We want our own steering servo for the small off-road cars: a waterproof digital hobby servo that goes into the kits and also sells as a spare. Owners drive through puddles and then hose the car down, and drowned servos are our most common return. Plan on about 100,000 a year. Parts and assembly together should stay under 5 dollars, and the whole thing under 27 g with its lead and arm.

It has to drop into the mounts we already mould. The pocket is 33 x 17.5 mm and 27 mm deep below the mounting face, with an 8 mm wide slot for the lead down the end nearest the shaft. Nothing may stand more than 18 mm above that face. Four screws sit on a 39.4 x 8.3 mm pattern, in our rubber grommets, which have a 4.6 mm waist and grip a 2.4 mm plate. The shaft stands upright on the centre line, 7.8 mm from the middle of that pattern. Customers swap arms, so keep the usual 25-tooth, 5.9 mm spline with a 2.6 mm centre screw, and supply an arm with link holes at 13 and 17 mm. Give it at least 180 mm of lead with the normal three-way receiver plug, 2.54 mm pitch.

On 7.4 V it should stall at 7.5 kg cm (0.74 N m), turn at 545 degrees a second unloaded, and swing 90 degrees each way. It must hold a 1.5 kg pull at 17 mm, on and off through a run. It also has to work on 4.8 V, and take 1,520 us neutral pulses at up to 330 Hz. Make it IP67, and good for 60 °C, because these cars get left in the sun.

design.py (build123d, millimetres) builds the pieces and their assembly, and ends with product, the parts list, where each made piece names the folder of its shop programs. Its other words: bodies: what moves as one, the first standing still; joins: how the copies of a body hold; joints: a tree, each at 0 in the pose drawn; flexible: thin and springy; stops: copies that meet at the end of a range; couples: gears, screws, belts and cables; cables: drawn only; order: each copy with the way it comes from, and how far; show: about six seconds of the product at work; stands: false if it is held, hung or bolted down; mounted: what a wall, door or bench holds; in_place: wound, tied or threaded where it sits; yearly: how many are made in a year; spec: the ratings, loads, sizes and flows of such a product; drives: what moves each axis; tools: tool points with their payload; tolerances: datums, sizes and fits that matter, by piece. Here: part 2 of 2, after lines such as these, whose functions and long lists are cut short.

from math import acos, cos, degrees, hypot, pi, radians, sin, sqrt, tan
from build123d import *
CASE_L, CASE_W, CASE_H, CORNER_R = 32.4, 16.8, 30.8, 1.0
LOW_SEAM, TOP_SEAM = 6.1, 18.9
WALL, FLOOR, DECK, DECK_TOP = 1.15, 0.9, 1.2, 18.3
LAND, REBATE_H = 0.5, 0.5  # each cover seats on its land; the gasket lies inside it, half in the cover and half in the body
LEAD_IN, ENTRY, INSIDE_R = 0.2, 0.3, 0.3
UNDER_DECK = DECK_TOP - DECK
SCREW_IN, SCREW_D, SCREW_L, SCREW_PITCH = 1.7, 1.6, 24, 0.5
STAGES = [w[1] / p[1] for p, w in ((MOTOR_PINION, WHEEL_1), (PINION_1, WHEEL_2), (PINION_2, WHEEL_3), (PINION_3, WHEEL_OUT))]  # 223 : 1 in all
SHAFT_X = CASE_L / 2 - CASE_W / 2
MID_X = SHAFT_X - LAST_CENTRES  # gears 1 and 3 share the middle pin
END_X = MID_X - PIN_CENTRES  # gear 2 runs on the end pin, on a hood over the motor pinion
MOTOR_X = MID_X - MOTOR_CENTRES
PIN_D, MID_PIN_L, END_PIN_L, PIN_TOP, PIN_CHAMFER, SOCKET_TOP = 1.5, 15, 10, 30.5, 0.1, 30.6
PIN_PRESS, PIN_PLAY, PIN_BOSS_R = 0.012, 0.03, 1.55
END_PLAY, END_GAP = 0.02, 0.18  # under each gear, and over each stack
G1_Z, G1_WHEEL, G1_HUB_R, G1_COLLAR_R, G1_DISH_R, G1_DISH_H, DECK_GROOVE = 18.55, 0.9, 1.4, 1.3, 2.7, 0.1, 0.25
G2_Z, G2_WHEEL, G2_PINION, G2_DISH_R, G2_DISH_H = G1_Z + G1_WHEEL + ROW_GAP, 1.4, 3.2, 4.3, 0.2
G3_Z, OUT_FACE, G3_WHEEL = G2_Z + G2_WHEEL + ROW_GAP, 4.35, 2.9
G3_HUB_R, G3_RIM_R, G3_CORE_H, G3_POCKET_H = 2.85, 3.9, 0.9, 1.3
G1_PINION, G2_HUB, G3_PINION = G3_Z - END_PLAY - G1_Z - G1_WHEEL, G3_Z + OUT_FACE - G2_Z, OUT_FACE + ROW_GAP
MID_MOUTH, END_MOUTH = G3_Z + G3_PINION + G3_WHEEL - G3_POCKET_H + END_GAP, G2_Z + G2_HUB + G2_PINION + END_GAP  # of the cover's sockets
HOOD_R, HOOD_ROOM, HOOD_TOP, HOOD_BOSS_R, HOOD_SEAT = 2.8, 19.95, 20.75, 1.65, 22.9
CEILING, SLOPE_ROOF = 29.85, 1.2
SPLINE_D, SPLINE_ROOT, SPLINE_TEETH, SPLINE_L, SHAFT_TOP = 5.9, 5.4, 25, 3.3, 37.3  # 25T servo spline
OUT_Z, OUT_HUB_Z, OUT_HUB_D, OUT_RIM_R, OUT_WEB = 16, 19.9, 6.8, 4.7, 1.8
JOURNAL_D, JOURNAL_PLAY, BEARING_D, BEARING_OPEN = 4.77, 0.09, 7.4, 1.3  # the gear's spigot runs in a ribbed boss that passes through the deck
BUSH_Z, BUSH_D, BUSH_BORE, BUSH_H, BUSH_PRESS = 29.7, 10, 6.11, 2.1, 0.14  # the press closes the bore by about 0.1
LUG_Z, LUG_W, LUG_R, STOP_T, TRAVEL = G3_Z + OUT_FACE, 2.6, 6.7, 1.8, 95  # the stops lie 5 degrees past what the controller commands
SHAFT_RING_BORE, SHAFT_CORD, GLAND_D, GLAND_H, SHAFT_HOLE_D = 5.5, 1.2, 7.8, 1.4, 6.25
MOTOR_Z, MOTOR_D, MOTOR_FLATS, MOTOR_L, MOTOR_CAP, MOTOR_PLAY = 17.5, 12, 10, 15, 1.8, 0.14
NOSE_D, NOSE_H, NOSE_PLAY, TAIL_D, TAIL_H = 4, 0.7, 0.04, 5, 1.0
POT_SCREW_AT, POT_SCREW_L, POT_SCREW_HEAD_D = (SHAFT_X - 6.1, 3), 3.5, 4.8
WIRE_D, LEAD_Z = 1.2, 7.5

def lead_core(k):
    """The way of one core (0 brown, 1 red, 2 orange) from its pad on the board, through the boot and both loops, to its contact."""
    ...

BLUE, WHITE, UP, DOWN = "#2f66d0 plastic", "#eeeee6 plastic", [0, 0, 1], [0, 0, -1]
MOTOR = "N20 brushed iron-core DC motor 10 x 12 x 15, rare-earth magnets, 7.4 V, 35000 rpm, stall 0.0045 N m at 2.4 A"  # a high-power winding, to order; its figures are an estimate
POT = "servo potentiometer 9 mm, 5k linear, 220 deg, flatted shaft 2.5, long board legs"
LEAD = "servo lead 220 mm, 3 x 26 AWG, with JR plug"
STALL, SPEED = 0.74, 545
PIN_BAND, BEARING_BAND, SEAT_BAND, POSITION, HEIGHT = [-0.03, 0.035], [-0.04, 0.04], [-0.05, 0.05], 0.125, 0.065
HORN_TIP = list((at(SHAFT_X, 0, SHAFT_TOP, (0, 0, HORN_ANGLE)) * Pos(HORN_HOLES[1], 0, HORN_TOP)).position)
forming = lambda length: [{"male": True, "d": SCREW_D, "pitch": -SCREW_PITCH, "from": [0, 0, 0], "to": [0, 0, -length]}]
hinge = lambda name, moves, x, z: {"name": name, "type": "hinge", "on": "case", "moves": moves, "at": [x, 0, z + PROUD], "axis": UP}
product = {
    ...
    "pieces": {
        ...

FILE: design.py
        "Bottom cover": {"folder": "bottom_cover", "material": "PA6-GF30", "finish": BLUE},
        "First gear": {"folder": "first_gear", "material": "PEEK", "finish": "#b8a27e plastic"},
        "Second gear": {"folder": "second_gear", "material": "polyarylamide (PA MXD6-GF50)", "finish": WHITE},
        "Third gear": {"folder": "third_gear", "material": "polyarylamide (PA MXD6-GF50)", "finish": WHITE},
        "Output gear": {"folder": "output_gear", "material": "polyarylamide (PA MXD6-GF50)", "finish": WHITE},
        "Output bush": {"folder": "output_bush", "material": "acetal (POM)", "finish": WHITE},
        "Motor pinion": {"folder": "motor_pinion", "material": "brass C360", "finish": "brass"},
        "Horn": {"folder": "horn", "material": "PA6-GF30", "finish": "#2a2a2d plastic"},
        "Cable boot": {"folder": "cable_boot", "material": "rubber NBR", "finish": "black rubber"},
        "Seam gasket": {"folder": "seam_gasket", "material": "silicone", "finish": "black rubber"},
        "Label": {"folder": "label", "material": "PET", "finish": "#b9c9f0 plastic"},
        "Control board": {"folder": "control_board", "material": "FR4", "finish": "green plastic"},
        "Motor": {"bought": MOTOR, "material": "steel", "finish": "zinc steel", "grams": 5.5},
        "Motor shaft": {"bought": MOTOR, "material": "steel", "finish": "steel", "grams": 0.1},
        "Potentiometer": {"bought": POT, "material": "PBT-GF30", "finish": "black plastic", "grams": 0.6},
        "Potentiometer shaft": {"bought": POT, "material": "PBT-GF30", "finish": "black plastic", "grams": 0.1},
        "Middle pin": {"bought": "hardened and ground steel needle 1.5 x 15", "material": "bearing steel 100Cr6", "finish": "steel"},
        "End pin": {"bought": "hardened and ground steel needle 1.5 x 10", "material": "bearing steel 100Cr6", "finish": "steel"},
        "Case screw": {"bought": "thread-forming screw for plastics 1.6 x 24, pan head, cross recess", "material": "steel", "finish": "blackened steel", "threads": forming(SCREW_L)},
        "Retaining screw": {"bought": "thread-forming screw for plastics 1.6 x 3.5, washer head, cross recess", "material": "steel", "finish": "zinc steel", "threads": forming(POT_SCREW_L)},
        "Shaft ring": {"bought": "ORING 5.5x1.2", "material": "rubber NBR"},
        "Electronic fuse": {"bought": "electronic fuse 5 A, about 0.03 ohm, 2.7 to 18 V, with enable input, leadless 2 x 2", "material": "epoxy", "finish": "black plastic", "grams": 0.01},
        "Plug": {"bought": LEAD, "material": "PA6", "finish": "#26272a plastic"},
        "Plug contact": {"bought": LEAD, "material": "phosphor bronze", "finish": "gold", "grams": 0.06},
        "Twist tie": {"bought": "foil twist tie with wire core, 80 mm", "material": "PET", "finish": "gold", "flexible": True, "grams": 0.1},  # packing: it comes off before use
    },
    "bodies": {
        "case": ["Body-1"],
        "output": ["Output gear-1", "Horn-1", "Potentiometer shaft-1"],
        "third gear": ["Third gear-1"],
        "second gear": ["Second gear-1"],
        "first gear": ["First gear-1"],
        "rotor": ["Motor shaft-1", "Motor pinion-1"],
    },
    "joins": [
        ["Middle pin-1", "Body-1", "press"],  # a light press, so that pliers draw them for a change of gears; both are shut in between blind holes
        ["End pin-1", "Body-1", "press"],
        ["Motor pinion-1", "Motor shaft-1", "press"],
        ["Motor-1", "Body-1", "glue"],
        ["Control board-1", "Motor-1", "solder"],
        ["Control board-1", "Potentiometer-1", "solder"],
        ["Electronic fuse-1", "Control board-1", "solder"],
        ["Output bush-1", "Gear cover-1", "press"],
        ["Potentiometer shaft-1", "Output gear-1", "press"],  # a light press; at its loose limit the two ribs still take the backlash out of the flat
        ["Horn-1", "Output gear-1", "press"],  # pushed on the spline as delivered; in service the screw from the accessory bag holds it
        ["Label-1", "Gear cover-1", "glue"],
    ],
    "joints": [
        {**hinge("output", "output", SHAFT_X, CEILING), "range": [-TRAVEL, TRAVEL]},
        hinge("third gear", "third gear", MID_X, G3_Z),
        hinge("second gear", "second gear", END_X, G2_Z + G2_HUB),
        hinge("first gear", "first gear", MID_X, G1_Z),
        hinge("rotor", "rotor", MOTOR_X, MOTOR_Z),
    ],
    "couples": [
        {"follows": "third gear", "drive": "output", "ratio": -STAGES[3], "between": ["Third gear-1", "Output gear-1"]},
        {"follows": "second gear", "drive": "third gear", "ratio": -STAGES[2], "between": ["Second gear-1", "Third gear-1"]},
        {"follows": "first gear", "drive": "second gear", "ratio": -STAGES[1], "between": ["First gear-1", "Second gear-1"]},
        {"follows": "rotor", "drive": "first gear", "ratio": -STAGES[0], "between": ["Motor pinion-1", "First gear-1"]},
    ],
    "stops": [{"joint": "output", "at": end, "between": ["Output gear-1", "Gear cover-1"]} for end in (-TRAVEL, TRAVEL)],
    "drives": [{"joint": "output", "by": ["Motor-1", "Motor shaft-1"], "rated": 0.25, "peak": STALL, "speed": SPEED, "brake": False}],
    "tools": [{"on": "Horn-1", "at": HORN_TIP, "payload_kg": 1.5}],  # the rated torque at the outer hole
    # Rails: V+ 4.8 to 7.4 V from the receiver, 2.4 A at stall, by the red and brown cores to J1; 3.3 V, 15 mA, from the regulator U2.
    # Motor: H-bridge Q1 to Q4, 5 A, with the motor's tags soldered into the board at M1.
    # Only the bridge is fed through the electronic fuse F1, which trips by itself on a short and which U1 opens by its enable input.
    # Potentiometer: 3.3 V, wiper and ground by its own legs in J2, read by the controller U1.
    # Command: 1520 us neutral, up to 330 Hz, by the orange core to J1 and U1. Taking V+ away stops the drive.
    # The firmware is to ramp the drive, to command 90 degrees each way at most, and to cut the duty and open F1 when the wiper stands for a second
    # under full drive or U1's own sensor reads hot. It is loaded through the UPDI pad, and is not part of this design
    "cables": [{"d": WIRE_D, "finish": f"{colour} plastic", "through": lead_core(k)} for k, colour in enumerate(("#5a2a26", "#d8242a", "#f39a1e"))],
    "order": [
        {"put": ["Body-1"]},
        {"put": ["Potentiometer-1", "Potentiometer shaft-1"], "from": DOWN, "travel": 28},
        {"put": ["Retaining screw-1"], "from": DOWN, "travel": 18},
        {"put": ["Cable boot-1"], "from": DOWN, "travel": 10},
        {"group": "motor", "steps": [{"put": ["Motor-1", "Motor shaft-1"]}, {"put": ["Motor pinion-1"], "from": UP, "travel": 5}]},
        {"put": ["@motor"], "from": DOWN, "travel": 22},
        {"group": "board", "steps": [{"put": ["Control board-1"]}, {"put": ["Electronic fuse-1"], "from": UP, "travel": 5}]},
        {"put": ["@board"], "from": DOWN, "travel": 6},  # while the motor's glue is wet, and with the lead already on it
        {"put": ["First gear-1"], "path": [[1, 0, 0], [0, 0, 10]]},  # let down beside the hood, and slid under it into mesh
        {"put": ["Middle pin-1", "End pin-1"], "from": UP, "travel": 12},
        {"put": ["Second gear-1"], "from": UP, "travel": 14},
        {"put": ["Output gear-1"], "from": UP, "travel": 16},
        {"put": ["Third gear-1"], "from": UP, "travel": 18},
        {"put": ["Seam gasket-1"], "from": UP, "travel": 22},
        {"group": "cover", "steps": [{"put": ["Gear cover-1"]}, {"put": ["Shaft ring-1"], "from": DOWN, "travel": 16}, {"put": ["Output bush-1"], "from": DOWN, "travel": 16}]},
        {"put": ["@cover"], "from": UP, "travel": 22},
        {"put": ["Seam gasket-2"], "from": DOWN, "travel": 8},
        {"put": ["Bottom cover-1"], "from": DOWN, "travel": 8},
        {"put": [f"Case screw-{k}" for k in (1, 2, 3, 4)], "from": DOWN, "travel": 28},
        {"put": ["Label-1"], "from": UP, "travel": 10},
        {"put": ["Horn-1"], "from": UP, "travel": 8},
        {"put": ["Plug-1", "Plug contact-1", "Plug contact-2", "Plug contact-3"], "from": UP, "travel": 10},  # they come crimped on the lead, which goes in with boot and board
        {"put": ["Twist tie-1"], "in_place": "tied"},
    ],
    "show": [{"move": {"output": 85}, "seconds": 1.2}, {"move": {"output": -85}, "seconds": 2}, {"move": {"output": 45}, "seconds": 1.2}, {"move": {"output": -30}, "seconds": 0.8}, {"move": {"output": 0}, "seconds": 0.8}],
    "tolerances": {
        "Body": {"general": "ISO 2768-m", "datums": [[CASE_L / 2 - LAND / 2, 0, TOP_SEAM], [MID_X, 0, UNDER_DECK]],
                 "features": [{"at": [MID_X, 0, UNDER_DECK], "size": PIN_BAND}, {"at": [END_X, 0, HOOD_SEAT - 1], "size": PIN_BAND, "position": POSITION},
                              *[{"at": [x, 0, z], "size": BEARING_BAND, "position": POSITION} for x, z in ((MOTOR_X - (NOSE_D + NOSE_PLAY) / 2, MOTOR_Z + NOSE_H / 2), (SHAFT_X + (JOURNAL_D + JOURNAL_PLAY) / 2, UNDER_DECK))],
                              *[{"at": [x, 0, z], "place": HEIGHT} for x, z in ((MID_X + 1.1, G1_Z - END_PLAY), (END_X + 1.2, HOOD_SEAT), (SHAFT_X + 3, OUT_HUB_Z - END_PLAY))]]},
        "Gear cover": {"general": "ISO 2768-m", "datums": [[CASE_L / 2 - LAND / 2, CASE_W / 3, TOP_SEAM], [MID_X, 0, MID_MOUTH + 1]],
                       "features": [{"at": [MID_X + (PIN_D + PIN_PLAY) / 2, 0, CEILING], "size": PIN_BAND}, {"at": [END_X, 0, PIN_TOP - ENTRY], "size": PIN_BAND, "position": POSITION},
                                    {"at": [SHAFT_X + BUSH_D / 2, 0, BUSH_Z + BUSH_H / 2], "size": SEAT_BAND, "position": POSITION},
                                    {"at": [SHAFT_X + GLAND_D / 2, 0, BUSH_Z + BUSH_H + GLAND_H / 2], "size": SEAT_BAND},
                                    {"at": [0, CASE_W / 2 - WALL + LEAD_IN, TOP_SEAM + REBATE_H], "place": HEIGHT},
                                    *[{"at": [x - 1.2, 0, z], "place": HEIGHT} for x, z in ((MID_X, MID_MOUTH), (END_X, END_MOUTH))]]},
        **{name: {"general": "ISO 2768-m", "datums": [[1.2, 0, foot]], "features": [{"at": [0, 0, (foot + top) / 2], "size": PIN_BAND}, {"at": [1, 0, top], "place": HEIGHT}]}
           for name, foot, top in (("First gear", 0, G1_WHEEL + G1_PINION), ("Second gear", HOOD_SEAT + END_PLAY - G2_Z, G2_HUB + G2_PINION), ("Third gear", 0, G3_PINION + G3_WHEEL - G3_POCKET_H))},
        "Output gear": {"general": "ISO 2768-m", "datums": [[OUT_HUB_D / 2 - ENTRY, 0, OUT_HUB_Z - OUT_Z]],
                        "features": [{"at": [JOURNAL_D / 2, 0, 2], "size": BEARING_BAND}, {"at": [SPLINE_D / 2, 0, BUSH_Z + BUSH_H - OUT_Z], "size": BEARING_BAND},
                                     {"at": [OUT_RIM_R, 0, BUSH_Z - END_GAP - OUT_Z], "place": HEIGHT}]},
        "Output bush": {"general": "ISO 2768-m", "features": [{"at": [BUSH_BORE / 2, 0, BUSH_H / 2], "size": BEARING_BAND}, {"at": [(BUSH_D + BUSH_PRESS) / 2, 0, BUSH_H / 2], "size": SEAT_BAND}]},
    },
    "stands": False,
    "mounted": ["Gear cover-1"],
    "spec": {"grams": 24, "volts": 7.4, "ip": 67, "loads": [{"joint": "output", "newton_metres": STALL}]},
}
